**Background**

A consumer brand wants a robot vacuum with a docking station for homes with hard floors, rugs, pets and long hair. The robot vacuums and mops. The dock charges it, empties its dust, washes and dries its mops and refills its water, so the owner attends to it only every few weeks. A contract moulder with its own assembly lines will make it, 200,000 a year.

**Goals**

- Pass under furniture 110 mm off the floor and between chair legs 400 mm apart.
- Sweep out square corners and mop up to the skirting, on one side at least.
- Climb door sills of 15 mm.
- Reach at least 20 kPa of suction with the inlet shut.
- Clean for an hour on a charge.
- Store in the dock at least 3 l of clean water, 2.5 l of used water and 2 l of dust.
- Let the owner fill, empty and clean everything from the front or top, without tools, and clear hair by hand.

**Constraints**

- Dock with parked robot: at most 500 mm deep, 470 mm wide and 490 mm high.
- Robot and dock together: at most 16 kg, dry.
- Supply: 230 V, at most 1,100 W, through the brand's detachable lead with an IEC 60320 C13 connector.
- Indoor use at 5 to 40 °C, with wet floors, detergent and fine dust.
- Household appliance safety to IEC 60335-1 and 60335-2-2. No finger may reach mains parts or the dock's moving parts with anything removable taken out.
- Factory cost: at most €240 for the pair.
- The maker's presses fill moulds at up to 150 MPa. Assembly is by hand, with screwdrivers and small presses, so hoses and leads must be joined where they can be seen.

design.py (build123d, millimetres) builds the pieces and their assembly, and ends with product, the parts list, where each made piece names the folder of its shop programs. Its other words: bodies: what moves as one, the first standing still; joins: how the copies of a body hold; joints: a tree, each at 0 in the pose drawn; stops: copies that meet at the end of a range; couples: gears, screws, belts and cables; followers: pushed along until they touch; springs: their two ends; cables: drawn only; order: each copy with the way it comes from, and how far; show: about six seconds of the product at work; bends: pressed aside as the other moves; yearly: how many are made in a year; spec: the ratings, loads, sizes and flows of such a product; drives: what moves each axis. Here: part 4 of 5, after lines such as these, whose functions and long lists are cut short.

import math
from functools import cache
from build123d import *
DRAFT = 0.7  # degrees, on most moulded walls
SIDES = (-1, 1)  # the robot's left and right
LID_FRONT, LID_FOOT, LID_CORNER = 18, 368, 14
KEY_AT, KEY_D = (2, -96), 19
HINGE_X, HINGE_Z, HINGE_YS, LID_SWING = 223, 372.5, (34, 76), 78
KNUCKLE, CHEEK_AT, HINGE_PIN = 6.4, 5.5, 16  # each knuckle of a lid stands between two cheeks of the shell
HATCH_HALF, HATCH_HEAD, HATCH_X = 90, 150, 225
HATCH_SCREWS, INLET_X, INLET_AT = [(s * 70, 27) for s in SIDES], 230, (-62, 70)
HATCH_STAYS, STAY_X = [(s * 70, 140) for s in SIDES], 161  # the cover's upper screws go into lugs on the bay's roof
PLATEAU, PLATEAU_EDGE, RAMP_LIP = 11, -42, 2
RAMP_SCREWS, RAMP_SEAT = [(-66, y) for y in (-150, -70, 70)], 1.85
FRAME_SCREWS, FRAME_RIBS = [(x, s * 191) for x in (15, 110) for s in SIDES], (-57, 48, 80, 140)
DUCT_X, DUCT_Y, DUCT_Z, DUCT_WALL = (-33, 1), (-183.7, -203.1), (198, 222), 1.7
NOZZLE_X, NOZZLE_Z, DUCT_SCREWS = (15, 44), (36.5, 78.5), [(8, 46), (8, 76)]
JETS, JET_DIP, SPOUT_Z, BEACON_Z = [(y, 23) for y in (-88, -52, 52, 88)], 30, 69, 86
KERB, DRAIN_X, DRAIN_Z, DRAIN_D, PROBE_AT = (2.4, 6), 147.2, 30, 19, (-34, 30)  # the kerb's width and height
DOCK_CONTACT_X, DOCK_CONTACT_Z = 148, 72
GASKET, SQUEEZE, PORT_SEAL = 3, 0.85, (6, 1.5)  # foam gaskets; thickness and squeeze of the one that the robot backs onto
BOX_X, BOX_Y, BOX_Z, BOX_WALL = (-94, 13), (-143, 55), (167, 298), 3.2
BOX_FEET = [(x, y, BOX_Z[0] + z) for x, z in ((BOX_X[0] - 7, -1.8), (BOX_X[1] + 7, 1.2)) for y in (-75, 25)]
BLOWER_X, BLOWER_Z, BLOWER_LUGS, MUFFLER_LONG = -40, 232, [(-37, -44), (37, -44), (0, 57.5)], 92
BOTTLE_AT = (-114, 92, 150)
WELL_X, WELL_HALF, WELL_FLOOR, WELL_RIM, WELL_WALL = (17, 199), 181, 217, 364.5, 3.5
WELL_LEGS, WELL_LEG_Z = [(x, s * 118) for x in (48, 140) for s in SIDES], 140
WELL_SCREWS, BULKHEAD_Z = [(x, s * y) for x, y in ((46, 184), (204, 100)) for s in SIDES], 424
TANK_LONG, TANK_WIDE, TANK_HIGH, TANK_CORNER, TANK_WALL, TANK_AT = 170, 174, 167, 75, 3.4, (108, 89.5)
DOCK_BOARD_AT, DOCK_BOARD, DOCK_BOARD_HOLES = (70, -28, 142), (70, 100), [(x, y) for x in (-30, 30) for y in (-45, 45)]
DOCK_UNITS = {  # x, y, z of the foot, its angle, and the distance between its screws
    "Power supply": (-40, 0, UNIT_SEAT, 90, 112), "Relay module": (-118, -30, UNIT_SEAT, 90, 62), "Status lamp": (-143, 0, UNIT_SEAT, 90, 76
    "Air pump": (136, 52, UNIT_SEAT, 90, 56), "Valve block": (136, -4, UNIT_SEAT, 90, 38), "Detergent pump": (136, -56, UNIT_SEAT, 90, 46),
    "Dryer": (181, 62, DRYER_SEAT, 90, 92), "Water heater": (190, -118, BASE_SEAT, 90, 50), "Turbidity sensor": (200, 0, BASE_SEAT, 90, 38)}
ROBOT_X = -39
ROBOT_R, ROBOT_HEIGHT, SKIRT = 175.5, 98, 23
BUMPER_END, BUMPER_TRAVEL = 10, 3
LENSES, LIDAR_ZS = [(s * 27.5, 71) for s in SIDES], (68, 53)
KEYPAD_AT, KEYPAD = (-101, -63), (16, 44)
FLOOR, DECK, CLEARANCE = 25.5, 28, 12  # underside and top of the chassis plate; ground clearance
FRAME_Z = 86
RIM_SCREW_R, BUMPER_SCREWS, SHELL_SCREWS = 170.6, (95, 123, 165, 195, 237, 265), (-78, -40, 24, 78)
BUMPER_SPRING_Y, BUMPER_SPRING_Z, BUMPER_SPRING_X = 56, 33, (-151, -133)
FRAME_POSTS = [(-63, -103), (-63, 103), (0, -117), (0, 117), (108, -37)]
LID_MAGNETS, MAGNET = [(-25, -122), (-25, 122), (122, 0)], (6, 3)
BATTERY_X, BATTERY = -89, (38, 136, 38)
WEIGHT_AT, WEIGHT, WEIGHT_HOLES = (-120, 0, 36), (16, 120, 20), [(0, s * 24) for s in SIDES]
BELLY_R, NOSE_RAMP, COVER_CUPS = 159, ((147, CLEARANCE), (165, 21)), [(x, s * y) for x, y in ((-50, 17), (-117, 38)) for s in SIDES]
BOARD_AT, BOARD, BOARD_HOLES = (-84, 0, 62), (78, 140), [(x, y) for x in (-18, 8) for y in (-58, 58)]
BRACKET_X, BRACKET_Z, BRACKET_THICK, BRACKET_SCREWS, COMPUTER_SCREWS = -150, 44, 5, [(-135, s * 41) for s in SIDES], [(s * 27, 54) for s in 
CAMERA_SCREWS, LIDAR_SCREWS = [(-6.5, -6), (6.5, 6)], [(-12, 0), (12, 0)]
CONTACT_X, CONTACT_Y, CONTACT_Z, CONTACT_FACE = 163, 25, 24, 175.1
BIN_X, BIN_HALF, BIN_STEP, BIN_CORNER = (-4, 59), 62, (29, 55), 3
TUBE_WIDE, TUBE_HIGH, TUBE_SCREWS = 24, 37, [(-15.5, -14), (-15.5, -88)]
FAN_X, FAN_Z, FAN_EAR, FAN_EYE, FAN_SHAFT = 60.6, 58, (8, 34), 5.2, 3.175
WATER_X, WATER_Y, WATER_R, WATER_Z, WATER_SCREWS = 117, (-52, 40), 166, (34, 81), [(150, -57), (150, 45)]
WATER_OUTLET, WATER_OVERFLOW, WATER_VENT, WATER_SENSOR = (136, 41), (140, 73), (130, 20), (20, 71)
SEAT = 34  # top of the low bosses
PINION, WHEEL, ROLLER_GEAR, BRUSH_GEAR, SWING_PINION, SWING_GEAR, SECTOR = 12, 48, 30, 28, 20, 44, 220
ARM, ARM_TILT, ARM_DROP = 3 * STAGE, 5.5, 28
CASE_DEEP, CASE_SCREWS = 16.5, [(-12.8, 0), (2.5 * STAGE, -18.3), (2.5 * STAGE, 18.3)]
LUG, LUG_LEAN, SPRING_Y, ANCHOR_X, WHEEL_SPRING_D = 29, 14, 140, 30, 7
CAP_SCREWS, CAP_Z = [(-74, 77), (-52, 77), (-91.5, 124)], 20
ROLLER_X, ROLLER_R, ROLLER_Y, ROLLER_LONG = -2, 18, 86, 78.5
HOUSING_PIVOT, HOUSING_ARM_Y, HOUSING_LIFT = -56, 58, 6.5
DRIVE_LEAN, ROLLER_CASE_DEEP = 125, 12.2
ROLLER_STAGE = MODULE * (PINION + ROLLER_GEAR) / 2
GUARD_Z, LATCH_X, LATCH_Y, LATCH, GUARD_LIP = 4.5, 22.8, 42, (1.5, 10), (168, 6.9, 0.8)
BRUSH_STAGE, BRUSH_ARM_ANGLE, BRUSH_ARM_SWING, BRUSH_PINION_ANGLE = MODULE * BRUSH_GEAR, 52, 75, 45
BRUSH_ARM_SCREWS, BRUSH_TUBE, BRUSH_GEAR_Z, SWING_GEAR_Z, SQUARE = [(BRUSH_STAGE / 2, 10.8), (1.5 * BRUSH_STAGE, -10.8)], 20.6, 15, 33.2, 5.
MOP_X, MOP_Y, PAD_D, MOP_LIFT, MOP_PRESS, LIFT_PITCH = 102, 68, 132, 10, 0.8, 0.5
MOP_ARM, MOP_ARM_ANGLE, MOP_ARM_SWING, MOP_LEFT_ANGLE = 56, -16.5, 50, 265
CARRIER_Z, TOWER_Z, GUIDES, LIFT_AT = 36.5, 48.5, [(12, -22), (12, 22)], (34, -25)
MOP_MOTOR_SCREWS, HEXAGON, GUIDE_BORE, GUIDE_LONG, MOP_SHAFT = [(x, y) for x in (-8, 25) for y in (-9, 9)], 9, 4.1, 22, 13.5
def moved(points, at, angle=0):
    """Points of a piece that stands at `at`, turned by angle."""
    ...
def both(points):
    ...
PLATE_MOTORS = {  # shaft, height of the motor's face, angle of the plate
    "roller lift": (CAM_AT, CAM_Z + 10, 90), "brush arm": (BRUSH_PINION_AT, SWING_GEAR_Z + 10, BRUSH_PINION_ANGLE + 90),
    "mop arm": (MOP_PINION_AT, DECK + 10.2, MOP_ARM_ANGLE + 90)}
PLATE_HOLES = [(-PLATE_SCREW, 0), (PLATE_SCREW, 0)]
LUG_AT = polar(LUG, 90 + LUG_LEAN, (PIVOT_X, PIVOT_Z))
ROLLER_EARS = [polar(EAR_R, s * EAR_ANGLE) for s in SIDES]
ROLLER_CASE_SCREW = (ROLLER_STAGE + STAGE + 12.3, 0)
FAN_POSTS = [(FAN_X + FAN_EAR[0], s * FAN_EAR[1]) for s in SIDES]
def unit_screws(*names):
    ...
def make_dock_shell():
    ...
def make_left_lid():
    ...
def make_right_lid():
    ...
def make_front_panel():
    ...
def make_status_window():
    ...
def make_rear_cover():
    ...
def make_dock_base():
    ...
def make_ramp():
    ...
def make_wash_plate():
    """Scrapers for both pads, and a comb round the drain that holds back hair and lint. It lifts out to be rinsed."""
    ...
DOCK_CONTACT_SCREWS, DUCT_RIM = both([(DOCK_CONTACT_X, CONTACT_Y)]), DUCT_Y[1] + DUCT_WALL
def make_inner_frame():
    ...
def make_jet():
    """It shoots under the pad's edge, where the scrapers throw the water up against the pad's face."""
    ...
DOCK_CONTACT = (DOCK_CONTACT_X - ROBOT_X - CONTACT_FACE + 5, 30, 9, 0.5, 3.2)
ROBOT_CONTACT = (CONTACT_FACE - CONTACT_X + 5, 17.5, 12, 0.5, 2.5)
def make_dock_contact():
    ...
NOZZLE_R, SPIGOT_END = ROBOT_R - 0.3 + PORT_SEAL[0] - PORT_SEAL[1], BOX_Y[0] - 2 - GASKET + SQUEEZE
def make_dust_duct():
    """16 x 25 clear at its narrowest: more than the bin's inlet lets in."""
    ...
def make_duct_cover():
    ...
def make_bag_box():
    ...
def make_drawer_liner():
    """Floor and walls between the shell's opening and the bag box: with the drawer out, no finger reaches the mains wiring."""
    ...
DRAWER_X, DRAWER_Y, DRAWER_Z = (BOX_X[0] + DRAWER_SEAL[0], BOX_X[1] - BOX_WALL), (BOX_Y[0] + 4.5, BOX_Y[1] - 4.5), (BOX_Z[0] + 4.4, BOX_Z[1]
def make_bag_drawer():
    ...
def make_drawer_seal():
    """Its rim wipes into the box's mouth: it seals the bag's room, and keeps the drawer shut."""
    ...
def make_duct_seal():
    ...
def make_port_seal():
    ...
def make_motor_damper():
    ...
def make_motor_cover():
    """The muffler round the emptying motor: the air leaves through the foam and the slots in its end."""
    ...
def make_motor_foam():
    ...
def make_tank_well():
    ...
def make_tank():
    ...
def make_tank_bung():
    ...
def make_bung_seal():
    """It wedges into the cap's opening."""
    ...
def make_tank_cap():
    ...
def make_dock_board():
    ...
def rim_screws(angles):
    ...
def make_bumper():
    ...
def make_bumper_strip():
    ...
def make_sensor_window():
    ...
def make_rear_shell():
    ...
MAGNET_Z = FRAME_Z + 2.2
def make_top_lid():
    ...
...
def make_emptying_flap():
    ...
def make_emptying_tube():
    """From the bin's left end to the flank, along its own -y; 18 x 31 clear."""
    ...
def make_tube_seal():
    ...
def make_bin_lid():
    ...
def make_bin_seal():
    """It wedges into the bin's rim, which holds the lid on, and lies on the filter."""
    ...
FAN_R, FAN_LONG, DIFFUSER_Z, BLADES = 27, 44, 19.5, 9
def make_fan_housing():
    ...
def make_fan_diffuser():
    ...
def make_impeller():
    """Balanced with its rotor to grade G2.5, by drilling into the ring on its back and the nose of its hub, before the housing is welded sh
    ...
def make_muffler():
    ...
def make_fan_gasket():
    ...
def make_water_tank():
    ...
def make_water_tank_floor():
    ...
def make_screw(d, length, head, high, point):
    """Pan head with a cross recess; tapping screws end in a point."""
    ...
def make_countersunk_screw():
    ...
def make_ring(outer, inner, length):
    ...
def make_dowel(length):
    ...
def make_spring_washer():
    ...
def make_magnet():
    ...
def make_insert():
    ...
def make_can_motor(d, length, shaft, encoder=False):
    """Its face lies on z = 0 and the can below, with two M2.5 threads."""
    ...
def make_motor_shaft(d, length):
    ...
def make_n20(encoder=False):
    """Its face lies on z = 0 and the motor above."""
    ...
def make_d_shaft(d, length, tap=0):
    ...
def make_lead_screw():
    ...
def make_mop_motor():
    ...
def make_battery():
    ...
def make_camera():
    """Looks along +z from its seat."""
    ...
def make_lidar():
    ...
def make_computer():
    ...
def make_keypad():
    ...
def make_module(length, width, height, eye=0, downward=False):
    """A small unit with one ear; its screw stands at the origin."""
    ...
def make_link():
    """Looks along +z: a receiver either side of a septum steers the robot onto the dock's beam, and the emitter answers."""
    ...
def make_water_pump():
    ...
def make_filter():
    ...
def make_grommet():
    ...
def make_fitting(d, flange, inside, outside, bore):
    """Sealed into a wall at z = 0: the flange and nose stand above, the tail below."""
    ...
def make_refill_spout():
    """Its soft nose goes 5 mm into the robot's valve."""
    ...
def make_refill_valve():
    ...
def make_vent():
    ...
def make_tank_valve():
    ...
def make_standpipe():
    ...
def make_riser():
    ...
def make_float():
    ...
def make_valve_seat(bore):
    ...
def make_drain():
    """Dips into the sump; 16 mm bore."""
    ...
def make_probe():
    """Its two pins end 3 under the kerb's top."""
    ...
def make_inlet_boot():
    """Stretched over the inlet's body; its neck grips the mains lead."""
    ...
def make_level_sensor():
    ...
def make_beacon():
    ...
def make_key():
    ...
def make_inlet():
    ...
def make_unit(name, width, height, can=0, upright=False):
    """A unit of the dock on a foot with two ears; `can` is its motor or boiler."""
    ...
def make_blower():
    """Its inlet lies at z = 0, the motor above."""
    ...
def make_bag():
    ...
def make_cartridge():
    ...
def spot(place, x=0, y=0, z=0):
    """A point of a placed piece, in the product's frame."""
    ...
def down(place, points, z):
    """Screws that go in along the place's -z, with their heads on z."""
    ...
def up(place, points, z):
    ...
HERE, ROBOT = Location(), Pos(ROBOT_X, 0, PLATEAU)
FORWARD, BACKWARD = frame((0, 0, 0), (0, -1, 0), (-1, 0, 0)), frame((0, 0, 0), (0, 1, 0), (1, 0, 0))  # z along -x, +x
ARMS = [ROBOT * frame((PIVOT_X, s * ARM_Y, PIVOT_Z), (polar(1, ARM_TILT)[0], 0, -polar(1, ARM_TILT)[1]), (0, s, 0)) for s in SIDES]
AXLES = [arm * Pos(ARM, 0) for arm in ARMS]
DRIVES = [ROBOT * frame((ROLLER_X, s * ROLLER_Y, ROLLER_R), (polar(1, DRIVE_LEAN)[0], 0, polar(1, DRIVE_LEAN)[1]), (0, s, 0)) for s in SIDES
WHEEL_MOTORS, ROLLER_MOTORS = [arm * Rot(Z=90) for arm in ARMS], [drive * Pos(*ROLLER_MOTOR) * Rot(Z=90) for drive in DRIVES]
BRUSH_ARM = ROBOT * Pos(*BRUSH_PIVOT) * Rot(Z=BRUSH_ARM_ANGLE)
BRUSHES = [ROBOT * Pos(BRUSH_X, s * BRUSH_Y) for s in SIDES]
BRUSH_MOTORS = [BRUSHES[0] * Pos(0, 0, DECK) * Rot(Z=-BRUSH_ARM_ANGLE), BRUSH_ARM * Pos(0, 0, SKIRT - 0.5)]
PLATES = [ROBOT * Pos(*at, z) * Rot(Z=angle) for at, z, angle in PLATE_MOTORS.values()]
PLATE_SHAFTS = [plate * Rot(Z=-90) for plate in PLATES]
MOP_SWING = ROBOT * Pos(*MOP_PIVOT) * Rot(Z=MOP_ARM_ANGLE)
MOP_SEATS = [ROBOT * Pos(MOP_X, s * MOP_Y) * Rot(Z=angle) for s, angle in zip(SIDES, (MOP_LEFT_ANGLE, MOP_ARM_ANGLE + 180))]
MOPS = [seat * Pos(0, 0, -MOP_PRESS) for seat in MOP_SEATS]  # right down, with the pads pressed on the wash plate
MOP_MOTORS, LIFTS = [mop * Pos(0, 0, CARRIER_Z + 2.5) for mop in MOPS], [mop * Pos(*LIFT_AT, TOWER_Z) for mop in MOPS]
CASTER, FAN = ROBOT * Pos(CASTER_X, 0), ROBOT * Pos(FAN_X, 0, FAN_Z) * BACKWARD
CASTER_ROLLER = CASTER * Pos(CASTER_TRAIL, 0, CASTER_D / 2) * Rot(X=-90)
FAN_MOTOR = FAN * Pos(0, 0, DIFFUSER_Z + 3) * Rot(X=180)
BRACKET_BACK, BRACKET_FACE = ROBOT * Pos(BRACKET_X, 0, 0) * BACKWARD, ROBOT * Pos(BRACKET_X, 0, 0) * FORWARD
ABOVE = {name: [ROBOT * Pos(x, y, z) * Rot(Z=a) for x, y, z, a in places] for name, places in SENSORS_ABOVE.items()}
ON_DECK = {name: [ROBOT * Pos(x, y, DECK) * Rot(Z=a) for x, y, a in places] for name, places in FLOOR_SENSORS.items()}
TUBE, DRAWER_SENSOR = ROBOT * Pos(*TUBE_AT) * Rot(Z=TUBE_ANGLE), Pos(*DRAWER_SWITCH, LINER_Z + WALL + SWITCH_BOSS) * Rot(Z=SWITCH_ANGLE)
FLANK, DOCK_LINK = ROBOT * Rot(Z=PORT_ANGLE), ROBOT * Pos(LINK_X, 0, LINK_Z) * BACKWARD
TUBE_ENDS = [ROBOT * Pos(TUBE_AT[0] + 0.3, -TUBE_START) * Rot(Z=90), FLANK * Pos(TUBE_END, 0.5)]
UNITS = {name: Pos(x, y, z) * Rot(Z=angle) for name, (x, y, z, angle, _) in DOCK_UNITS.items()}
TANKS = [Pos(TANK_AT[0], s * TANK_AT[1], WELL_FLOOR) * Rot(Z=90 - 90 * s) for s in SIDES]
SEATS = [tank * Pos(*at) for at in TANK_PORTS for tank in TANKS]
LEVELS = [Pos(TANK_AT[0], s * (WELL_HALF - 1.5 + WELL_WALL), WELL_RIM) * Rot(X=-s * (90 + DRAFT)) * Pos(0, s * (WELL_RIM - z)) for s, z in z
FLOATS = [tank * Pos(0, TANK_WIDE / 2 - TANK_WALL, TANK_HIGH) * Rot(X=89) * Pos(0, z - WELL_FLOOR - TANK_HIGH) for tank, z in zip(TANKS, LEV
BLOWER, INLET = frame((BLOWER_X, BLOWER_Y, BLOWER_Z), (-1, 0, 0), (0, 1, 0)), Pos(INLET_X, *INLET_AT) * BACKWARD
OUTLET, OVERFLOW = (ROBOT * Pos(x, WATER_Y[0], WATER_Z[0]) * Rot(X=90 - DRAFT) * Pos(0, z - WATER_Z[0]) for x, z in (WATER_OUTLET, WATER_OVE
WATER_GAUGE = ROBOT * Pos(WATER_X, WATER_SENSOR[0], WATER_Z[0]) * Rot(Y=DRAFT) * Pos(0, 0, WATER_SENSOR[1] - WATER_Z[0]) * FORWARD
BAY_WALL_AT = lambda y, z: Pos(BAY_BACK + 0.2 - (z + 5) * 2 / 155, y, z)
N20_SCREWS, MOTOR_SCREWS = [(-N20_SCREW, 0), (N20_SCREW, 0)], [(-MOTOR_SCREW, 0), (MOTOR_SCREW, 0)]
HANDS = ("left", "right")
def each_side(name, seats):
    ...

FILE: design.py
SCREWS = {  # for each size: what it fastens, and where
    "Screw": {
        "bottom cover": up(ROBOT, COVER_CUPS, FLOOR - 2), "caster": down(CASTER, [(0, 0)], SEAT + 1),
        "main board": down(ROBOT, moved(BOARD_HOLES, BOARD_AT), BOARD_AT[2] + 1.6), "sensor bracket": down(ROBOT, BRACKET_SCREWS, BRACKET_Z + 3),
        "upper frame": down(ROBOT, FRAME_POSTS, FRAME_Z + 2), "inner frame": down(HERE, FRAME_SCREWS, PLATEAU + 2.5),
        "dock contacts": up(HERE, DOCK_CONTACT_SCREWS, DOCK_CONTACT_Z - DOCK_CONTACT[3]), "dust duct": down(Rot(X=90), DUCT_SCREWS, -DUCT_RIM),
        **{name: down(HERE, unit_screws(name), unit[2] + 2) for name, unit in DOCK_UNITS.items()},
        "dock board": down(HERE, moved(DOCK_BOARD_HOLES, DOCK_BOARD_AT), DOCK_BOARD_AT[2] + 1.6), "bag box": [Pos(x, y, z + 2.8) for x, y, z in BOX_FEET[2:]],
        "shell": down(HERE, WELL_SCREWS, LID_FOOT), "tank well": down(HERE, WELL_LEGS, WELL_LEG_Z + 2.2),
        "rear cover": down(BACKWARD, HATCH_SCREWS, HATCH_X + 2.2) + down(BACKWARD, HATCH_STAYS, STAY_X + 2.2)},
    "Long screw": {
        **each_side("wheel cap", lambda k: up(ROBOT, [(x, SIDES[k] * y) for x, y in CAP_SCREWS], CAP_Z)), "fan": down(ROBOT, FAN_POSTS, FAN_Z + 3.1),
        "emptying motor": down(BLOWER, BLOWER_LUGS, 4.5), "drawer liner": [Pos(x, y, z + 2.8) for x, y, z in BOX_FEET[:2]]},
    "Weight screw": {"counterweight": down(ROBOT * Pos(*WEIGHT_AT), WEIGHT_HOLES, WEIGHT[2])},
    "Short screw": {"mop pivot": up(MOP_SWING, [(0, 0)], FLOOR - 3.5), "computer": down(BRACKET_BACK, COMPUTER_SCREWS, 8.6)},
    "Small screw": {
        **each_side("wheel cover", lambda k: down(ARMS[k], CASE_SCREWS, CASE_DEEP + 1.8)),
        **each_side("roller cover", lambda k: down(DRIVES[k], [ROLLER_CASE_SCREW], ROLLER_CASE_DEEP + 1.8)),
        "brush arm cover": up(BRUSH_ARM, BRUSH_ARM_SCREWS, BRUSH_GEAR_Z - 2),
        **{name: down(plate, PLATE_HOLES, 0) for name, plate in zip(PLATE_MOTORS, PLATES)},
        "sensors above": [place * Pos(0, 0, 1.5) for places in ABOVE.values() for place in places],
        "floor sensors": [place * Pos(0, 0, 1.5) for places in ON_DECK.values() for place in places], "drawer switch": [DRAWER_SENSOR * Pos(0, 0, 1.5)],
        "water tank": down(ROBOT, WATER_SCREWS, WATER_Z[0] + 1.6), "emptying tube": down(TUBE, TUBE_SCREWS, DECK + 1.8),
        "robot contacts": up(ROBOT, both([(CONTACT_X, CONTACT_Y)]), CONTACT_Z - ROBOT_CONTACT[3]), "ramp": up(HERE, RAMP_SCREWS, RAMP_SEAT)},
    "Small long screw": {
        **each_side("roller drive", lambda k: down(DRIVES[k], ROLLER_EARS, ROLLER_CASE_DEEP + 1.8)),
        "bumper": up(ROBOT, rim_screws(BUMPER_SCREWS), SKIRT), "rear shell": up(ROBOT, rim_screws(SHELL_SCREWS), FLOOR)},
    "Motor screw": {
        **each_side("wheel motor", lambda k: down(WHEEL_MOTORS[k], MOTOR_SCREWS, 2)), **each_side("roller motor", lambda k: down(ROLLER_MOTORS[k], MOTOR_SCREWS, 2))},
    "Fan motor screw": {"fan motor": down(FAN_MOTOR, MOTOR_SCREWS, 3)},
    "Mop motor screw": each_side("mop motor", lambda k: up(MOPS[k], MOP_MOTOR_SCREWS, CARRIER_Z)),
    "N20 screw": {name + " motor": up(plate, N20_SCREWS, -1) for name, plate in zip(PLATE_MOTORS, PLATES)},
    "Long N20 screw": {**each_side("brush motor", lambda k: up(BRUSH_MOTORS[k], N20_SCREWS, -2)), **each_side("lift motor", lambda k: up(LIFTS[k], N20_SCREWS, -1.6))},
    "Socket screw": each_side("mop socket", lambda k: up(MOPS[k], [(0, 0)], STEM_Z)),
    "Optics screw": {"optics": down(BRACKET_BACK, optics_screws(), BRACKET_THICK)}}


def seats(size):
    return [place for places in SCREWS[size].values() for place in places]


def copies(piece, *places):
    return [place * piece for place in places]


if __name__ == "__main__":
    assembly = Compound(children=[
        HERE * make_dock_base(),  # Dock base-1
        HERE * make_ramp(),  # Ramp-1
        HERE * make_wash_plate(),  # Wash plate-1
        HERE * make_inner_frame(),  # Inner frame-1
        HERE * make_dock_shell(),  # Dock shell-1
        HERE * make_left_lid(),  # Left lid-1
        HERE * make_right_lid(),  # Right lid-1
        HERE * make_front_panel(),  # Front panel-1
        HERE * make_status_window(),  # Status window-1
        HERE * make_rear_cover(),  # Rear cover-1
        HERE * make_dust_duct(),  # Dust duct-1
        HERE * make_duct_cover(),  # Duct cover-1
        HERE * make_bag_box(),  # Bag box-1
        HERE * make_drawer_liner(),  # Drawer liner-1
        HERE * make_bag_drawer(),  # Bag drawer-1
        Pos(DRAWER_X[0], sum(BOX_Y) / 2, DRAWER_Z[1]) * Rot(Y=-0.55) * Pos(0, 0, sum(BOX_Z) / 2 - DRAWER_Z[1]) * FORWARD * make_drawer_seal(),  # Drawer seal-1
        Pos(sum(DUCT_X) / 2, BOX_Y[0] - 2, sum(DUCT_Z) / 2) * Rot(X=90) * make_duct_seal(),  # Duct seal-1
        FLANK * Pos(NOZZLE_R, 0, sum(NOZZLE_Z) / 2 - PLATEAU) * FORWARD * make_port_seal(),  # Port seal-1
        HERE * make_bag(),  # Dust bag-1
        HERE * make_tank_well(),  # Tank well-1
        *copies(make_tank(), *TANKS),  # Tank
        *copies(make_tank_cap(), *(tank * Pos(0, 0, TANK_HIGH) for tank in TANKS)),  # Tank cap
        *copies(make_tank_bung(), *(tank * Pos(0, 0, TANK_HIGH + 2.8) for tank in TANKS)),  # Tank bung
        *copies(make_bung_seal(), *(tank * Pos(0, 0, TANK_HIGH + 0.8) for tank in TANKS)),  # Bung seal
        TANKS[0] * make_tank_valve(),  # Tank valve-1
        TANKS[1] * make_riser(),  # Tank riser-1
        *copies(make_float(), *FLOATS),  # Tank float
        *copies(make_standpipe(), *SEATS[2:]),  # Tank standpipe
        *copies(make_valve_seat(4), SEATS[0], *SEATS[2:]),  # Valve seat
        SEATS[1] * make_valve_seat(12),  # Drain seat-1
        *copies(make_dowel(HINGE_PIN), *(Pos(HINGE_X, s * y - HINGE_PIN / 2, HINGE_Z) * Rot(X=-90) for s in SIDES for y in HINGE_YS)),  # Hinge pin
        Pos(*KEY_AT, 435.2) * make_key(),  # Dock key-1
        INLET * make_inlet(),  # Mains inlet-1
        INLET * make_inlet_boot(),  # Inlet boot-1
        BLOWER * make_blower(),  # Emptying motor-1
        BLOWER * Pos(0, 0, -4) * make_motor_damper(),  # Motor damper-1
        BLOWER * make_motor_cover(),  # Motor cover-1
        BLOWER * Pos(0, 0, MUFFLER_LONG - 12) * make_motor_foam(),  # Motor foam-1
        Pos(*BOTTLE_AT) * make_cartridge(),  # Detergent cartridge-1
        Pos(*DOCK_BOARD_AT) * make_dock_board(),  # Dock board-1
        UNITS["Power supply"] * make_unit("Power supply", 50, 23),  # Power supply-1
        UNITS["Relay module"] * make_unit("Relay module", 26, 19),  # Relay module-1
        UNITS["Status lamp"] * make_unit("Status lamp", 8, 27),  # Status lamp-1
        UNITS["Wash pump"] * make_unit("Wash pump", 40, 42, 32),  # Wash pump-1
        UNITS["Air pump"] * make_unit("Air pump", 28, 32, 24),  # Air pump-1
        UNITS["Valve block"] * make_unit("Valve block", 26, 36),  # Valve block-1
        UNITS["Detergent pump"] * make_unit("Detergent pump", 28, 30, 20),  # Detergent pump-1
        UNITS["Dryer"] * make_unit("Dryer", 36, 84),  # Dryer-1
        UNITS["Water heater"] * make_unit("Water heater", 36, 30, 34, True),  # Water heater-1
        UNITS["Turbidity sensor"] * make_unit("Turbidity sensor", 24, 38),  # Turbidity sensor-1
        *copies(make_level_sensor(), *LEVELS),  # Level sensor
        *copies(make_jet(), *(BAY_WALL_AT(*at) * BACKWARD for at in JETS)),  # Jet
        Pos(DRAIN_X, 0, DRAIN_Z) * make_drain(),  # Drain-1
        BAY_WALL_AT(*PROBE_AT) * make_probe(),  # Basin probe-1
        BAY_WALL_AT(0, SPOUT_Z) * FORWARD * make_refill_spout(),  # Refill spout-1
        BAY_WALL_AT(0, BEACON_Z) * FORWARD * Pos(0, 0, 0.1) * make_beacon(),  # Beacon-1
        *copies(make_dock_contact(), *(Pos(ROBOT_X + CONTACT_FACE, s * CONTACT_Y, DOCK_CONTACT_Z) * Rot(Y=180) for s in SIDES)),  # Dock contact
        ROBOT * make_chassis(),  # Chassis-1
        ROBOT * make_bottom_cover(),  # Bottom cover-1
        ROBOT * make_upper_frame(),  # Upper frame-1
        ROBOT * Pos(0, 0, FRAME_Z + 2) * make_board_pane(),  # Board pane-1
        ROBOT * make_rear_shell(),  # Rear shell-1
        DOCK_LINK * make_link(),  # Dock link-1
        ROBOT * make_bumper(),  # Bumper-1
        ROBOT * make_bumper_strip(),  # Bumper strip-1
        ROBOT * make_sensor_window(),  # Sensor window-1
        ROBOT * make_top_lid(),  # Top lid-1
        ROBOT * Pos(*KEYPAD_AT, FRAME_Z + 4.4) * make_keypad(),  # Keypad-1
        *copies(make_bumper_spring(), *(ROBOT * Pos(BUMPER_SPRING_X[0] - 0.35, s * BUMPER_SPRING_Y, BUMPER_SPRING_Z) * BACKWARD for s in SIDES)),  # Bumper spring
        ROBOT * Pos(*WEIGHT_AT) * make_counterweight(),  # Counterweight-1
        ROBOT * make_sensor_bracket(),  # Sensor bracket-1
        *copies(make_camera(), *(BRACKET_FACE * Pos(-y, z) for y, z in LENSES)),  # Camera
        *copies(make_lidar(), *(BRACKET_FACE * Pos(0, z) for z in LIDAR_ZS)),  # Lidar
        BRACKET_BACK * Pos(0, COMPUTER_SCREWS[0][1], 7) * make_computer(),  # Vision computer-1
        ROBOT * Pos(*BOARD_AT) * make_main_board(),  # Main board-1
        ROBOT * Pos(BATTERY_X, 0, CLEARANCE + 2) * make_battery(),  # Battery-1
        *copies(make_module(8, 8, 8), *ABOVE["Optical switch"], DRAWER_SENSOR),  # Optical switch
        *copies(make_module(28, 18, 9, 14), *ABOVE["Speaker"]),  # Speaker
        *copies(make_water_pump(), *ABOVE["Water pump"]),  # Water pump
        *copies(make_module(14, 16, 16), *ABOVE["Rear lidar"]),  # Rear lidar
        *copies(make_module(16, 10, 10, 6, True), *ON_DECK["Cliff sensor"]),  # Cliff sensor
        *copies(make_module(16, 12, 10, 7, True), *ON_DECK["Carpet sensor"]),  # Carpet sensor
        *copies(make_robot_contact(), *(ROBOT * Pos(CONTACT_FACE, s * CONTACT_Y, CONTACT_Z - ROBOT_CONTACT[3]) for s in SIDES)),  # Robot contact
        CASTER * make_caster_fork(),  # Caster fork-1
        CASTER_ROLLER * make_caster_roller(),  # Caster roller-1
        CASTER_ROLLER * Pos(0, 0, -9) * make_dowel(18),  # Caster pin-1
        *copies(make_ring(9, 3.2, 0.8), CASTER * Pos(0, 0, SEAT + 0.2), MOP_SWING * Pos(0, 0, FLOOR - 3.5)),  # Washer
        *copies(make_wheel_case(), *ARMS),  # Wheel case
        ARMS[0] * make_left_wheel_cover(),  # Left wheel cover-1
        ARMS[1] * make_right_wheel_cover(),  # Right wheel cover-1
        ROBOT * make_left_wheel_cap(),  # Left wheel cap-1
        ROBOT * make_right_wheel_cap(),  # Right wheel cap-1
        *copies(make_can_motor(27.7, 37.8, 2.3, True), *WHEEL_MOTORS),  # Wheel motor
        *copies(make_motor_shaft(2.3, 12), *WHEEL_MOTORS),  # Wheel motor shaft
        *copies(make_motor_pinion(), *(arm * Pos(0, 0, 2.3) for arm in ARMS), *(drive * Pos(*ROLLER_MOTOR, 7.2) for drive in DRIVES)),  # Motor pinion
        *copies(make_cluster_gear(), *(arm * Pos(*at, z) for arm in ARMS for at, z in zip(GEAR_PINS, GEAR_ZS)), *(drive * Pos(ROLLER_STAGE, 0, GEAR_ZS[2]) * Rot(X=180) for drive in DRIVES)),  # Cluster gear
        *copies(make_dowel(16), *(arm * Pos(*at, 0.9) for arm in ARMS for at in GEAR_PINS)),  # Wheel gear pin
        *copies(make_wheel_gear(), *(axle * Pos(0, 0, GEAR_ZS[2]) for axle in AXLES)),  # Wheel gear
        *copies(make_ring(8, 5.05, 10), *(axle * Pos(0, 0, -8) for axle in AXLES)),  # Wheel bush
        *copies(make_wheel_axle(), *AXLES),  # Wheel axle
        *copies(make_wheel_hub(), *AXLES),  # Wheel hub
        *copies(make_tyre(), *AXLES),  # Tyre
        *copies(make_wheel_spring(), *(ROBOT * Pos(SPRING_ENDS[0], s * SPRING_Y, LUG_AT[1]) * BACKWARD for s in SIDES)),  # Wheel spring
        ROBOT * make_roller_housing(),  # Roller housing-1
        ROBOT * make_roller_guard(),  # Roller guard-1
        ROBOT * Pos(ROLLER_X + LATCH_X + LATCH[0], 0, 0.1) * BACKWARD * make_guard_lip(),  # Guard lip-1
        ROBOT * make_suction_boot(),  # Suction boot-1
        *copies(make_roller_case(), *DRIVES),  # Roller case
        *copies(make_roller_cover(), *DRIVES),  # Roller cover
        *copies(make_can_motor(27.7, 37.8, 2.3), *ROLLER_MOTORS),  # Roller motor
        *copies(make_motor_shaft(2.3, 12), *ROLLER_MOTORS),  # Roller motor shaft
        *copies(make_dowel(14), *(drive * Pos(ROLLER_STAGE, 0, -1) for drive in DRIVES)),  # Roller gear pin
        *copies(make_roller_gear(), *(drive * Pos(0, 0, 2.6) for drive in DRIVES)),  # Roller gear
        *copies(make_ring(11, 7, 5), *(drive * Pos(0, 0, z) for drive in DRIVES for z in (-3, -11))),  # Bearing outer ring
        *copies(make_ring(6.9, 5, 5), *(drive * Pos(0, 0, z) for drive in DRIVES for z in (-3, -11))),  # Bearing inner ring
        *copies(make_hair_seal(), *(drive * Pos(0, 0, -HAIR_SEAL) for drive in DRIVES)),  # Hair seal
        *copies(make_roller_axle(), *DRIVES),  # Roller axle
        *copies(make_roller_key(), *DRIVES),  # Roller key
        *copies(make_roller_core(), *DRIVES),  # Roller core
        *copies(make_roller_sleeve(), *(drive * Rot(Z=s * (DRIVE_LEAN - 90)) for s, drive in zip(SIDES, DRIVES))),  # Roller sleeve
        *copies(make_motor_plate(), *(plate * Pos(0, 0, -1) for plate in PLATES)),  # Motor plate
        *copies(make_n20(True), *PLATES),  # Swing motor
        *copies(make_d_shaft(3, 10), *PLATE_SHAFTS),  # Swing motor shaft
        PLATE_SHAFTS[0] * Pos(0, 0, -10) * make_lift_cam(),  # Lift cam-1
        *copies(make_swing_pinion(), *(shaft * Pos(0, 0, -10) for shaft in PLATE_SHAFTS[1:])),  # Swing pinion
        BRUSH_ARM * make_brush_arm(),  # Brush arm-1
        BRUSH_ARM * make_brush_arm_cover(),  # Brush arm cover-1
        BRUSH_ARM * Pos(0, 0, SWING_GEAR_Z) * make_swing_gear(),  # Swing gear-1
        BRUSH_ARM * Pos(0, 0, CLUTCH_Z - 1) * make_spring_washer(),  # Spring washer-1
        BRUSH_ARM * Pos(0, 0, CLUTCH_Z) * make_clutch_collar(),  # Clutch collar-1
        *copies(make_n20(), *BRUSH_MOTORS),  # Brush motor
        *copies(make_d_shaft(3, 10), *BRUSH_MOTORS),  # Brush motor shaft
        BRUSH_ARM * Pos(0, 0, BRUSH_GEAR_Z) * make_brush_drive_gear(),  # Brush drive gear-1
        BRUSH_ARM * Pos(*BRUSH_IDLER, BRUSH_GEAR_Z) * make_brush_idler(),  # Brush idler-1
        BRUSH_ARM * Pos(*BRUSH_IDLER, 13.6) * make_dowel(8),  # Idler pin-1
        BRUSH_ARM * Pos(*BRUSH_END) * make_brush_output_gear(),  # Brush output gear-1
        BRUSHES[0] * Rot(Z=-BRUSH_ARM_ANGLE) * make_brush_hub(),  # Brush hub-1
        BRUSHES[0] * make_left_brush(),  # Left brush-1
        BRUSHES[1] * make_right_brush(),  # Right brush-1
        *copies(make_tuft(), *(brush * seat for brush, s in zip(BRUSHES, SIDES) for seat in tuft_seats(s))),  # Brush tuft
        MOP_SWING * make_mop_arm(),  # Mop arm-1
        *copies(make_mop_carrier(), *MOPS),  # Mop carrier
        *copies(make_guide_pin(), *(seat * Pos(*at) for seat in MOP_SEATS for at in GUIDES)),  # Guide pin
        *copies(make_mop_motor(), *MOP_MOTORS),  # Mop motor
        *copies(make_d_shaft(6, MOP_SHAFT, 3), *MOP_MOTORS),  # Mop motor shaft
        *copies(make_n20(), *LIFTS),  # Lift motor
        *copies(make_lead_screw(), *LIFTS),  # Lift screw
        *copies(make_insert(), *(seat * Pos(*LIFT_AT, TOWER_Z - 4) for seat in MOP_SEATS)),  # Lift nut
        *copies(make_mop_socket(), *MOPS),  # Mop socket
        *copies(make_mop_disc(), *MOPS),  # Mop disc
        *copies(make_mop_pad(), *MOPS),  # Mop pad

        *copies(make_magnet(), *(mop * Pos(0, 0, STEM_Z - MAGNET[1]) for mop in MOPS), *(ROBOT * Pos(*at, z) for z in (MAGNET_Z - MAGNET[1], MAGNET_Z + 0.1) for at in LID_MAGNETS), *(drive * Pos(0, 0, KEY_Z[1] - MAGNET[1]) for drive in DRIVES)),  # Magnet
        ROBOT * make_dust_bin(),  # Dust bin-1
        ROBOT * make_bin_lid(),  # Bin lid-1
        ROBOT * Pos(0, 0, BIN_TOP - 2) * make_bin_seal(),  # Bin seal-1
        ROBOT * Pos(0, FLAP - BIN_HALF, BIN_TOP) * Rot(X=90 + DRAFT) * Pos(0, -BIN_TOP) * make_emptying_flap(),  # Emptying flap-1
        TUBE * make_emptying_tube(),  # Emptying tube-1
        *copies(make_tube_seal(), *(end * Pos(0, 0, DECK) * Rot(Y=-DRAFT) * Pos(0, 0, TUBE_HIGH / 2) * BACKWARD for end in TUBE_ENDS)),  # Tube seal
        ROBOT * Pos(BIN_X[1] - 2.5, 0, DECK + 1.8) * Rot(Y=DRAFT) * Pos(-FILTER[0], 0) * make_filter(),  # Filter-1
        FAN * make_fan_housing(),  # Fan housing-1
        FAN * make_fan_diffuser(),  # Fan diffuser-1
        FAN * make_impeller(),  # Impeller-1
        FAN * Pos(0, 0, FAN_LONG - 12) * make_muffler(),  # Muffler-1
        FAN * Pos(0, 0, -GASKET) * make_fan_gasket(),  # Fan gasket-1
        FAN_MOTOR * make_can_motor(28, 25, FAN_SHAFT),  # Fan motor-1
        FAN_MOTOR * make_motor_shaft(FAN_SHAFT, 13.5),  # Fan motor shaft-1
        *copies(make_grommet(), *down(ROBOT, FAN_POSTS, FAN_Z - 3.5)),  # Fan mount
        ROBOT * make_water_tank(),  # Water tank-1
        ROBOT * make_water_tank_floor(),  # Water tank floor-1
        OUTLET * make_fitting(5, 7, 4, 5, 2),  # Tank outlet-1
        OVERFLOW * make_fitting(8, 10, 4, 9, 4),  # Overflow valve-1
        WATER_GAUGE * make_level_sensor(),  # Water sensor-1
        ROBOT * Pos(WATER_R - 0.2, 0, SPOUT_Z - PLATEAU) * BACKWARD * make_refill_valve(),  # Refill valve-1
        ROBOT * Pos(*WATER_VENT, WATER_Z[1]) * make_vent(),  # Tank vent-1
        *copies(make_screw(2.9, 9.5, 5.5, 2.4, 2.3), *seats("Screw")),  # Screw
        *copies(make_screw(2.9, 13, 5.5, 2.4, 2.3), *seats("Long screw")),  # Long screw
        *copies(make_screw(2.9, 25, 5.5, 2.4, 2.3), *seats("Weight screw")),  # Weight screw
        *copies(make_screw(2.9, 6.5, 5.5, 2.4, 2.3), *seats("Short screw")),  # Short screw
        *copies(make_screw(2.2, 6.5, 4.2, 1.8, 1.8), *seats("Small screw")),  # Small screw
        *copies(make_screw(2.2, 9.5, 4.2, 1.8, 1.8), *seats("Small long screw")),  # Small long screw
        *copies(make_screw(2.5, 5, 5, 2.1, 0.4), *seats("Motor screw")),  # Motor screw
        *copies(make_screw(2.5, 6, 5, 2.1, 0.4), *seats("Fan motor screw")),  # Fan motor screw
        *copies(make_screw(3, 6, 5.6, 2.4, 0.4), *seats("Mop motor screw")),  # Mop motor screw
        *copies(make_screw(1.6, 3, 3.2, 1.3, 0.3), *seats("N20 screw")),  # N20 screw
        *copies(make_screw(1.6, 4, 3.2, 1.3, 0.3), *seats("Long N20 screw")),  # Long N20 screw
        *copies(make_countersunk_screw(), *seats("Socket screw")),  # Socket screw
        *copies(make_screw(2, 8, 4, 1.6, 0.3), *seats("Optics screw")),  # Optics screw
    ])


# ---------------------------------------------------------------- product: pieces

WHITE, GREY, DARK, BLACK, SMOKED = "white plastic", "light grey plastic", "dark grey plastic", "black plastic", "#8d9094 plastic"
MADE = [
    ("ABS", WHITE, "Ramp, Dock shell, Left lid, Right lid, Front panel, Bag drawer, Tank, Tank cap, Tank bung, Bumper, Rear shell, Bin lid, Jet"),
    ("ABS V0", WHITE, "Dock base, Drawer liner, Rear cover, Tank well"), ("PC V0", WHITE, "Inner frame"),
    ("ABS", GREY, "Wash plate, Dust duct, Duct cover, Upper frame, Bottom cover, Roller housing, Roller guard, Roller core, Left wheel cap, Right wheel cap, Wheel hub, Mop disc, Emptying tube, Water tank, Water tank floor"),
    ("PC V0", GREY, "Bag box, Motor cover"), ("PC-ABS V0", GREY, "Chassis"), ("PC-ABS", GREY, "Fan housing, Fan diffuser"),
    ("PC", "clear", "Top lid, Dust bin, Board pane"), ("PC", SMOKED, "Status window"), ("PC", "#1c1d20 plastic", "Sensor window"),
    ("PA6-GF30", DARK, "Wheel case, Left wheel cover, Right wheel cover, Roller case, Roller cover, Roller key, Caster fork, Mop arm, Mop carrier"),
    ("acetal (POM)", WHITE, "Bumper strip, Caster roller, Motor pinion, Cluster gear, Wheel gear, Roller gear, Lift cam, Brush arm, Brush arm cover, Brush drive gear, Brush idler, "
                            "Brush output gear, Brush hub, Swing gear, Clutch collar, Swing pinion, Mop socket"),
    ("TPU", GREY, "Left brush, Right brush"), ("TPE", DARK, "Tyre, Roller sleeve"), ("rubber EPDM", "black rubber", "Suction boot, Guard lip, Motor damper, Emptying flap, Bin seal, Bung seal"),
    ("foam", "dark grey foam", "Muffler, Fan gasket, Motor foam, Drawer seal, Duct seal, Port seal, Tube seal"), ("felt", "white felt", "Mop pad, Hair seal"),
    ("aluminium A380", "aluminium", "Impeller"), ("zinc", "zinc", "Sensor bracket"), ("mild steel S235", "zinc steel", "Counterweight"),
    ("cold-heading steel C10C", "zinc steel", "Wheel axle, Roller axle, Guide pin"), ("galvanised steel DX51D", "zinc steel", "Motor plate"),
    ("brass C260", "nickel", "Robot contact"), ("phosphor bronze", "gold", "Dock contact"), ("stainless steel 304", "stainless steel", "Wheel spring, Bumper spring"),
    ("FR4", "green", "Main board, Dock board")]
pieces = {name: {"folder": name.lower().replace(" ", "_"), "material": material, "finish": finish} for material, finish, names in MADE for name in names.split(", ")}
pieces["Dock contact"]["flexible"] = True


def tapped(d, pitch, points, depth):
    return [{"male": False, "d": d, "pitch": pitch, "from": [x, y, 0], "to": [x, y, depth]} for x, y in points]


def unit(name, grams, finish=BLACK, material="ABS", **more):
    return {"bought": name, "grams": grams, "finish": finish, "material": material, **more}


def motor(fixed, moving, name, grams, shaft_grams, threads):
    return {fixed: unit(name, grams, "zinc steel", "steel", threads=threads), moving: unit(name, shaft_grams, "steel", "steel")}


CAN_THREADS, N20_THREADS = tapped(2.5, 0.45, MOTOR_SCREWS, -4), tapped(1.6, 0.35, N20_SCREWS, 3)
pieces |= {name: {"bought": size} for name, size in {
    "Screw": "TAPPING 2.9x9.5", "Long screw": "TAPPING 2.9x13", "Weight screw": "TAPPING 2.9x25", "Short screw": "TAPPING 2.9x6.5", "Small screw": "TAPPING 2.2x6.5", "Small long screw": "TAPPING 2.2x9.5",
    "Motor screw": "ISO7045 M2.5x5", "Fan motor screw": "ISO7045 M2.5x6", "Mop motor screw": "ISO7045 M3x6", "N20 screw": "ISO7045 M1.6x3", "Long N20 screw": "ISO7045 M1.6x4",
    "Optics screw": "ISO7045 M2x8", "Socket screw": "ISO10642 M3x12",  # all machine screws come with a thread-locking patch
    "Wheel gear pin": "ISO2338 3x16", "Roller gear pin": "ISO2338 3x14",  # shut in between blind holes of case and cover
    "Bearing outer ring": "BEARING 685", "Bearing inner ring": "BEARING 685", "Magnet": "MAGNET 6x3", "Lift nut": "INSERT M3x4"}.items()}
pieces |= {name: unit(f"half-length grooved pin ISO 8741, 3 x {length}", round(0.055 * length, 1), "zinc steel", "steel") for name, length in (("Hinge pin", HINGE_PIN), ("Caster pin", 18), ("Idler pin", 8))}
pieces |= {
    **motor("Wheel motor", "Wheel motor shaft", "brushed DC motor 385, 12 V, 9500 rpm, with knurled shaft and Hall encoder", 78, 0.5, CAN_THREADS),
    **motor("Roller motor", "Roller motor shaft", "brushed DC motor 385, 12 V, 9500 rpm, with knurled shaft", 75, 0.5, CAN_THREADS),
    **motor("Fan motor", "Fan motor shaft", "brushless DC motor 28 mm with driver, 14.4 V 90 W, 80000 rpm, 1/8 inch shaft", 62, 1.5, CAN_THREADS),
    **motor("Swing motor", "Swing motor shaft", "micro gear motor N20, 12 V, 60 rpm, with knurled D shaft and encoder", 11.2, 0.8, N20_THREADS),
    **motor("Brush motor", "Brush motor shaft", "micro gear motor N20, 12 V, 300 rpm, with knurled D shaft", 9.2, 0.8, N20_THREADS),
    **motor("Lift motor", "Lift screw", "micro gear motor N20 with M3 lead screw, 12 V, 600 rpm", 9.2, 1.3, N20_THREADS),
    **motor("Mop motor", "Mop motor shaft", "worm gear motor 370, 12 V, 180 rpm, D shaft tapped M3", 151, 4, tapped(3, 0.5, MOP_MOTOR_SCREWS, 5)),
    "Battery": unit("lithium-ion pack 4S2P, 14.4 V 5 Ah, with protection board, fuse, thermistor and socket", 410, "blue plastic"),
    "Camera": unit("fisheye camera module, 5 V", 6, threads=tapped(2, 0.4, CAMERA_SCREWS, 4)),
    "Lidar": unit("solid-state lidar module, 5 V", 8, threads=tapped(2, 0.4, LIDAR_SCREWS, 5)),
    "Rear lidar": unit("time-of-flight ranging module, 3.3 V", 5), "Vision computer": unit("system-on-module with heat sink, 5 V 6 W", 28, "aluminium", "aluminium"),
    "Dock link": unit("infrared docking transceiver with two receivers, 3.3 V", 2), "Water sensor": unit("self-adhesive capacitive level sensor, 3.3 V", 5),
    "Overflow valve": unit("bulkhead relief valve 8 mm, opens at 0.1 bar", 1, GREY), "Brush tuft": unit("tuft of nylon bristles 0.2 x 32", 0.1, GREY, "PA6", flexible=True),
    "Spring washer": unit("curved spring washer 19.2 x 24 x 0.3, 8 N at a height of 1", 0.4, "steel", "spring steel", flexible=True),
    "Keypad": unit("keypad with two lit keys, 3.3 V", 4, GREY), "Optical switch": unit("convergent-beam reflective optical switch, 3.3 V, senses from 1 to 4 mm", 1), "Speaker": unit("speaker in a box, 8 ohm 1 W", 8),
    "Cliff sensor": unit("infrared cliff sensor, 3.3 V", 2), "Carpet sensor": unit("ultrasonic floor sensor, 3.3 V", 4), "Water pump": unit("twin-tube peristaltic pump, 12 V 2 W", 22),
    "Filter": unit("pleated filter E11 with a soft rim, 58 x 56 x 9", 9, "white paper", "card"), "Fan mount": unit("rubber grommet 9 x 6.6", 0.4, "black rubber", "rubber"),
    "Tank outlet": unit("bulkhead hose barb 5 mm", 0.2, GREY), "Refill valve": unit("push-open check valve 8 mm with lip seal", 2, GREY), "Tank vent": unit("self-adhesive vent membrane 10 mm on a PET carrier", 0.05, WHITE, "PET"),
    "Washer": unit("large or penny washer ISO7093 M3, 9 x 0.8, zinc steel", 0.4, "zinc steel", "steel"),
    "Wheel bush": unit("sintered bronze bush 5 x 8 x 10", 2, "bronze", "sintered bronze"),
    "Emptying motor": unit("vacuum motor 230 V 600 W with thermal cut-out", 1050, "zinc steel", "steel"),
    "Power supply": unit("enclosed power supply 230 V to 20 V 65 W with fuse", 230), "Relay module": unit("enclosed relay module, 3 x 230 V 10 A, 20 V coils", 55),
    "Wash pump": unit("diaphragm pump, 20 V 15 W", 170), "Air pump": unit("diaphragm vacuum pump, 20 V 6 W", 95), "Valve block": unit("block of two solenoid valves 2/2, normally closed, 20 V 3 W each", 70),
    "Detergent pump": unit("peristaltic pump, 20 V 3 W", 55), "Dryer": unit("PTC fan heater 230 V 60 W with thermostat and thermal fuse", 190),
    "Water heater": unit("flow heater 230 V 1000 W with thermostat and thermal fuse", 260, "stainless steel", "stainless steel 304"),
    "Mains inlet": unit("IEC appliance inlet C14, 10 A, with fuse, snap-in, 2 mm panel", 17, material="PA6"), "Dock key": unit("flush push button 19 mm", 6, SMOKED),
    "Status lamp": unit("LED light bar, 5 V 0.5 W", 12, WHITE), "Tank standpipe": unit("tank coupling, socket 15 mm, with standpipe and float valve", 12, GREY),
    "Turbidity sensor": unit("in-line turbidity sensor, 3.3 V", 20, GREY), "Level sensor": unit("self-adhesive Hall switch, 3.3 V", 5),
    "Tank float": unit("magnet float in a cage", 3, GREY), "Basin probe": unit("bulkhead water probe with two stainless pins, 3.3 V", 3),
    "Inlet boot": unit("insulating boot for a C14 inlet", 6, "black rubber", "rubber"),
    "Beacon": unit("infrared homing beacon, 5 V", 3), "Refill spout": unit("bulkhead spout 8 mm with a silicone nose", 2, GREY), "Drain": unit("suction elbow 19 mm", 7, GREY),
    "Tank valve": unit("self-closing tank coupling, socket 15 mm", 4, GREY), "Valve seat": unit("tank coupling, spigot 15 mm with O-ring, bore 4", 5, GREY),
    "Tank riser": unit("tank coupling, socket 15 mm, with an open riser of bore 12", 13, GREY), "Drain seat": unit("tank coupling, spigot 15 mm with O-ring, bore 12", 4, GREY),
    "Dust bag": unit("fleece dust bag 1.7 l with card collar", 22, "white felt", "felt"), "Detergent cartridge": unit("detergent cartridge 120 ml", 140, WHITE, "HDPE")}
pieces["Lift screw"]["threads"] = [{"male": True, "d": 3, "pitch": LIFT_PITCH, "from": [0, 0, -1], "to": [0, 0, -19]}]
pieces["Mop motor shaft"]["threads"] = [{"male": False, "d": 3, "pitch": 0.5, "from": [0, 0, -MOP_SHAFT], "to": [0, 0, 6 - MOP_SHAFT]}]

# ---------------------------------------------------------------- product: bodies, joints and drives

X, Y, Z, FRONT, LEFT, UNDER = [1, 0, 0], [0, 1, 0], [0, 0, 1], [-1, 0, 0], [0, -1, 0], [0, 0, -1]


def way(place, z=1):
    return [round(z * v, 5) for v in Plane(place).z_dir]


def one(names, n=1):
    """Copy n of each piece in a list."""
    return [f"{name}-{n}" for name in names.split(", ")]


def some(name, *numbers):
    return [f"{name}-{n}" for n in numbers]


FIXINGS = {}  # for each thing that is screwed on: the copies of its screws, and their seats
for size, groups in SCREWS.items():
    numbers = iter(range(1, len(seats(size)) + 1))
    FIXINGS |= {name: [(f"{size}-{next(numbers)}", place) for place in places] for name, places in groups.items()}


def screws(*groups):
    return [copy for group in groups for copy, _ in FIXINGS[group]]


bodies, joints, stops, couples, drives, springs = {"dock": one("Dock base")}, [], [], [], [], []


def joint(name, kind, on, at, axis, members, **more):
    bodies[name] = members
    joints.append({"name": name, "type": kind, "on": on, "moves": name, "at": at, "axis": axis, **more})


def spindle(name, on, place, members, **more):
    joint(name, "hinge", on, spot(place), way(place), members, **more)


def mesh(follows, drive, ratio, *between):
    couples.append({"follows": follows, "drive": drive, "ratio": ratio, "between": list(between)})


def drive(name, motor, n, rated, peak, rpm=0, speed=0, shaft=""):
    drives.append({"joint": name, "by": [f"{motor}-{n}", f"{shaft or motor + ' shaft'}-{n}"], "rated": rated, "peak": peak, "speed": speed or 6 * rpm})


def ends(name, travel, first, last):
    stops.extend({"joint": name, "at": at, "between": pair} for at, pair in ((0, first), (travel, last)))


MOP_STROKE = MOP_PRESS + MOP_LIFT
LIFTED = {"left mop lift": MOP_STROKE, "right mop lift": MOP_STROKE, "roller lift": 180}
DRIVE_OUT, TANK_INLETS = 420, one("Tank valve, Tank riser")
UNDOCKED = {**LIFTED, "robot.slide": DRIVE_OUT}
joint("robot", "turn-slide", "dock", spot(ROBOT), [-DRIVE_OUT, 0, -PLATEAU], [
    *one("Chassis, Bottom cover, Upper frame, Rear shell, Top lid, Keypad, Sensor bracket, Vision computer, Main board, Battery, Speaker, Water pump, Rear lidar, Carpet sensor, "
         "Left wheel cap, Right wheel cap, Brush motor, Lift nut, Dust bin, Bin lid, Bin seal, Emptying flap, Filter, Fan housing, Fan diffuser, Muffler, Fan gasket, Fan motor, "
         "Water tank, Water tank floor, Refill valve, Tank outlet, Tank vent, Overflow valve, Water sensor, Emptying tube, Board pane, Dock link, Counterweight"),
    *(copy for n in (1, 2) for copy in one("Camera, Lidar, Robot contact, Fan mount, Guide pin, Bumper spring, Wheel spring, Tube seal", n)),
    *some("Optical switch", 1, 2, 3, 4, 5), *some("Cliff sensor", 1, 2, 3, 4), *some("Motor plate", 1, 2, 3), *some("Swing motor", 1, 2, 3), *some("Magnet", *range(3, 9)),
    *screws("bottom cover", "counterweight", "main board", "sensor bracket", "upper frame", "left wheel cap", "right wheel cap", "fan", "computer", *PLATE_MOTORS, "sensors above", "floor sensors",
            "water tank", "emptying tube", "rear shell", "robot contacts", "fan motor", *(name + " motor" for name in PLATE_MOTORS), "left brush motor", "optics")],
    about=Z, range={"slide": [0, DRIVE_OUT], "turn": [-180, 180]}, comes_out=True, after=UNDOCKED)
joint("drawer", "slide", "dock", [BOX_X[0], sum(BOX_Y) / 2, sum(BOX_Z) / 2], FRONT, one("Bag drawer, Drawer seal, Front panel, Status window, Dust bag"), range=[0, 120], comes_out=True,
      holds_by=one("Drawer seal, Bag box"))
stops.append({"joint": "drawer", "at": 0, "between": one("Bag drawer, Bag box")})
joint("bumper", "slide", "robot", spot(ROBOT, 0, 0, SKIRT), X, one("Bumper, Bumper strip, Sensor window") + screws("bumper"), range=[0, BUMPER_TRAVEL])
ends("bumper", BUMPER_TRAVEL, one("Bumper strip, Chassis"), one("Bumper strip, Chassis"))
spindle("caster", "robot", CASTER * Pos(0, 0, DECK), one("Caster fork, Caster pin, Washer") + screws("caster"))
spindle("caster roller", "caster", CASTER_ROLLER, one("Caster roller"))
spindle("fan", "robot", FAN_MOTOR, one("Fan motor shaft, Impeller"))
drive("fan", "Fan motor", 1, 0.009, 0.015, 80000)

joint("roller housing", "hinge", "robot", spot(ROBOT, HOUSING_PIVOT, 0, ROLLER_R), LEFT, [
    *one("Roller housing, Roller guard, Guard lip, Suction boot"), *(copy for n in (1, 2) for copy in one("Roller case, Roller cover, Roller motor, Roller gear pin, Hair seal", n)),
    *some("Bearing outer ring", 1, 2, 3, 4), *screws(*(f"{hand} roller {what}" for hand in HANDS for what in ("cover", "drive", "motor")))], range=[0, HOUSING_LIFT])
spindle("roller lift", "robot", PLATES[0], one("Lift cam, Swing motor shaft"), range=[0, 180])
drive("roller lift", "Swing motor", 1, 0.045, 0.18, 60)

spindle("brush arm", "robot", BRUSH_ARM, [*one("Brush arm, Brush arm cover, Swing gear, Spring washer, Clutch collar, Idler pin"), "Brush motor-2", *screws("brush arm cover", "right brush motor")], range=[0, BRUSH_ARM_SWING])
spindle("brush arm pinion", "robot", PLATES[1], ["Swing pinion-1", "Swing motor shaft-2"])
mesh("brush arm pinion", "brush arm", -SWING_GEAR / SWING_PINION, "Swing pinion-1", "Swing gear-1")
drive("brush arm", "Swing motor", 2, 0.09, 0.13, 27)  # the clutch slips at the peak
spindle("left brush", "robot", BRUSHES[0], one("Left brush, Brush hub, Brush motor shaft") + some("Brush tuft", 1, 2))
spindle("right brush", "brush arm", BRUSHES[1], one("Right brush, Brush output gear") + some("Brush tuft", 3, 4))
spindle("brush idler", "brush arm", BRUSH_ARM * Pos(*BRUSH_IDLER), one("Brush idler"))
spindle("right brush rotor", "brush arm", BRUSH_ARM, ["Brush drive gear-1", "Brush motor shaft-2"])
mesh("brush idler", "right brush", -1, *one("Brush idler, Brush output gear"))
mesh("right brush rotor", "brush idler", -1, *one("Brush drive gear, Brush idler"))

spindle("mop arm", "robot", MOP_SWING, ["Mop arm-1", "Washer-2", "Lift nut-2", *some("Guide pin", 3, 4), *screws("mop pivot")], range=[0, MOP_ARM_SWING], after=UNDOCKED)
spindle("mop arm pinion", "robot", PLATES[2], ["Swing pinion-2", "Swing motor shaft-3"])
mesh("mop arm pinion", "mop arm", -SECTOR / SWING_PINION, "Swing pinion-2", "Mop arm-1")
drive("mop arm", "Swing motor", 3, 0.44, 1.7, 5.4)

for k, (hand, side) in enumerate(zip(HANDS, SIDES)):
    n, pair, title = k + 1, (2 * k + 1, 2 * k + 2), hand.title()
    lid, arm, wheel, roller, mop = (f"{hand} {what}" for what in ("lid", "suspension", "wheel", "roller", "mop"))
    joint(lid, "hinge", "dock", [HINGE_X, side * sum(HINGE_YS) / 2, HINGE_Z], Y, one(f"{title} lid"), range=[0, LID_SWING], holds_by="hand")  # open, it leans past centre on its stop
    ends(lid, LID_SWING, one(f"{title} lid, Dock shell"), one(f"{title} lid, Dock shell"))
    joint(f"{hand} tank", "slide", "dock", spot(TANKS[k]), Z, one("Tank, Tank cap, Tank bung, Bung seal, Tank standpipe, Tank float", n) + [TANK_INLETS[k]], range=[0, WELL_RIM - WELL_FLOOR + 15], comes_out=True, holds_by="hand", after={"left lid": LID_SWING, "right lid": LID_SWING})
    stops.append({"joint": f"{hand} tank", "at": 0, "between": [f"Tank-{n}", "Tank well-1"]})

    joint(arm, "hinge", "robot", spot(ARMS[k]), Y, [*one("Wheel case, Wheel motor, Wheel bush", n), f"{title} wheel cover-1", *some("Wheel gear pin", *pair), *screws(wheel + " cover", wheel + " motor")],
          range=[0, ARM_DROP], holds_by="load", after=UNDOCKED, lifted=True)  # the wheel drops when the robot is lifted, or climbs
    ends(arm, ARM_DROP, [f"Wheel case-{n}", f"{title} wheel cap-1"], [f"Wheel case-{n}", "Chassis-1"])
    joint(wheel, "hinge", arm, spot(AXLES[k]), LEFT, one("Wheel gear, Wheel axle, Wheel hub, Tyre", n))
    follower, gear = wheel, f"Wheel gear-{n}"
    for name, at, members in ((" stage 2", GEAR_PINS[1], [f"Cluster gear-{pair[1]}"]), (" stage 1", GEAR_PINS[0], [f"Cluster gear-{pair[0]}"]), (" rotor", (0, 0), one("Motor pinion, Wheel motor shaft", n))):
        joint(wheel + name, "hinge", arm, spot(ARMS[k], *at), LEFT, members)
        mesh(wheel + name, follower, -WHEEL / PINION, members[0], gear)
        follower, gear = wheel + name, members[0]
    drive(wheel, "Wheel motor", n, 0.37, 0.7, 148)  # the current limit keeps the acetal teeth under 40 MPa

    spindle(roller, "roller housing", DRIVES[k], one("Roller gear, Roller axle, Roller key, Roller core, Roller sleeve", n) + [f"Magnet-{n + 8}"] + some("Bearing inner ring", *pair))
    spindle(roller + " stage", "roller housing", DRIVES[k] * Pos(ROLLER_STAGE, 0), [f"Cluster gear-{n + 4}"])
    spindle(roller + " rotor", "roller housing", ROLLER_MOTORS[k], [f"Motor pinion-{n + 2}", f"Roller motor shaft-{n}"])
    mesh(roller + " stage", roller, -ROLLER_GEAR / PINION, f"Cluster gear-{n + 4}", f"Roller gear-{n}")
    mesh(roller + " rotor", roller + " stage", -WHEEL / PINION, f"Motor pinion-{n + 2}", f"Cluster gear-{n + 4}")
    drive(roller, "Roller motor", n, 0.064, 0.27, 950)
    drive(f"{hand} brush", "Brush motor", n, (0.01, 0.008)[k], (0.04, 0.032)[k], 300)

    joint(mop + " lift", "slide", ("robot", "mop arm")[k], spot(MOPS[k], 0, 0, CARRIER_Z), Z, one("Mop carrier, Mop motor, Lift motor", n) + screws(mop + " motor", f"{hand} lift motor"),
          range=[0, MOP_STROKE])  # at 0 the pad is pressed; the wheel springs then set the load, 8 N on both pads
    ends(mop + " lift", MOP_STROKE, [f"Mop carrier-{n}", ("Chassis-1", "Mop arm-1")[k]], [f"Mop carrier-{n}", f"Guide pin-{pair[0]}"])
    spindle(mop + " lift screw", mop + " lift", LIFTS[k], [f"Lift screw-{n}"])
    mesh(mop + " lift screw", mop + " lift", 360 / LIFT_PITCH, *one("Lift screw, Lift nut", n))
    drive(mop + " lift", "Lift motor", n, 12, 48, speed=5, shaft="Lift screw")
    spindle(mop, mop + " lift", MOPS[k], one("Mop motor shaft, Mop socket, Mop disc, Mop pad, Magnet, Socket screw", n))
    drive(mop, "Mop motor", n, 0.2, 0.6, 180)

    springs += [
        {"copy": f"Wheel spring-{n}", "from": [arm, spot(ROBOT, SPRING_ENDS[0], side * SPRING_Y, LUG_AT[1])], "to": ["robot", spot(ROBOT, SPRING_ENDS[1], side * SPRING_Y, LUG_AT[1])]},
        {"copy": f"Bumper spring-{n}", "from": ["bumper", spot(ROBOT, BUMPER_SPRING_X[0] - 0.35, side * BUMPER_SPRING_Y, BUMPER_SPRING_Z)],
         "to": ["robot", spot(ROBOT, BUMPER_SPRING_X[1], side * BUMPER_SPRING_Y, BUMPER_SPRING_Z)]}]


def joined(how, first, *others):
    return [[other, first, how] for other in others]
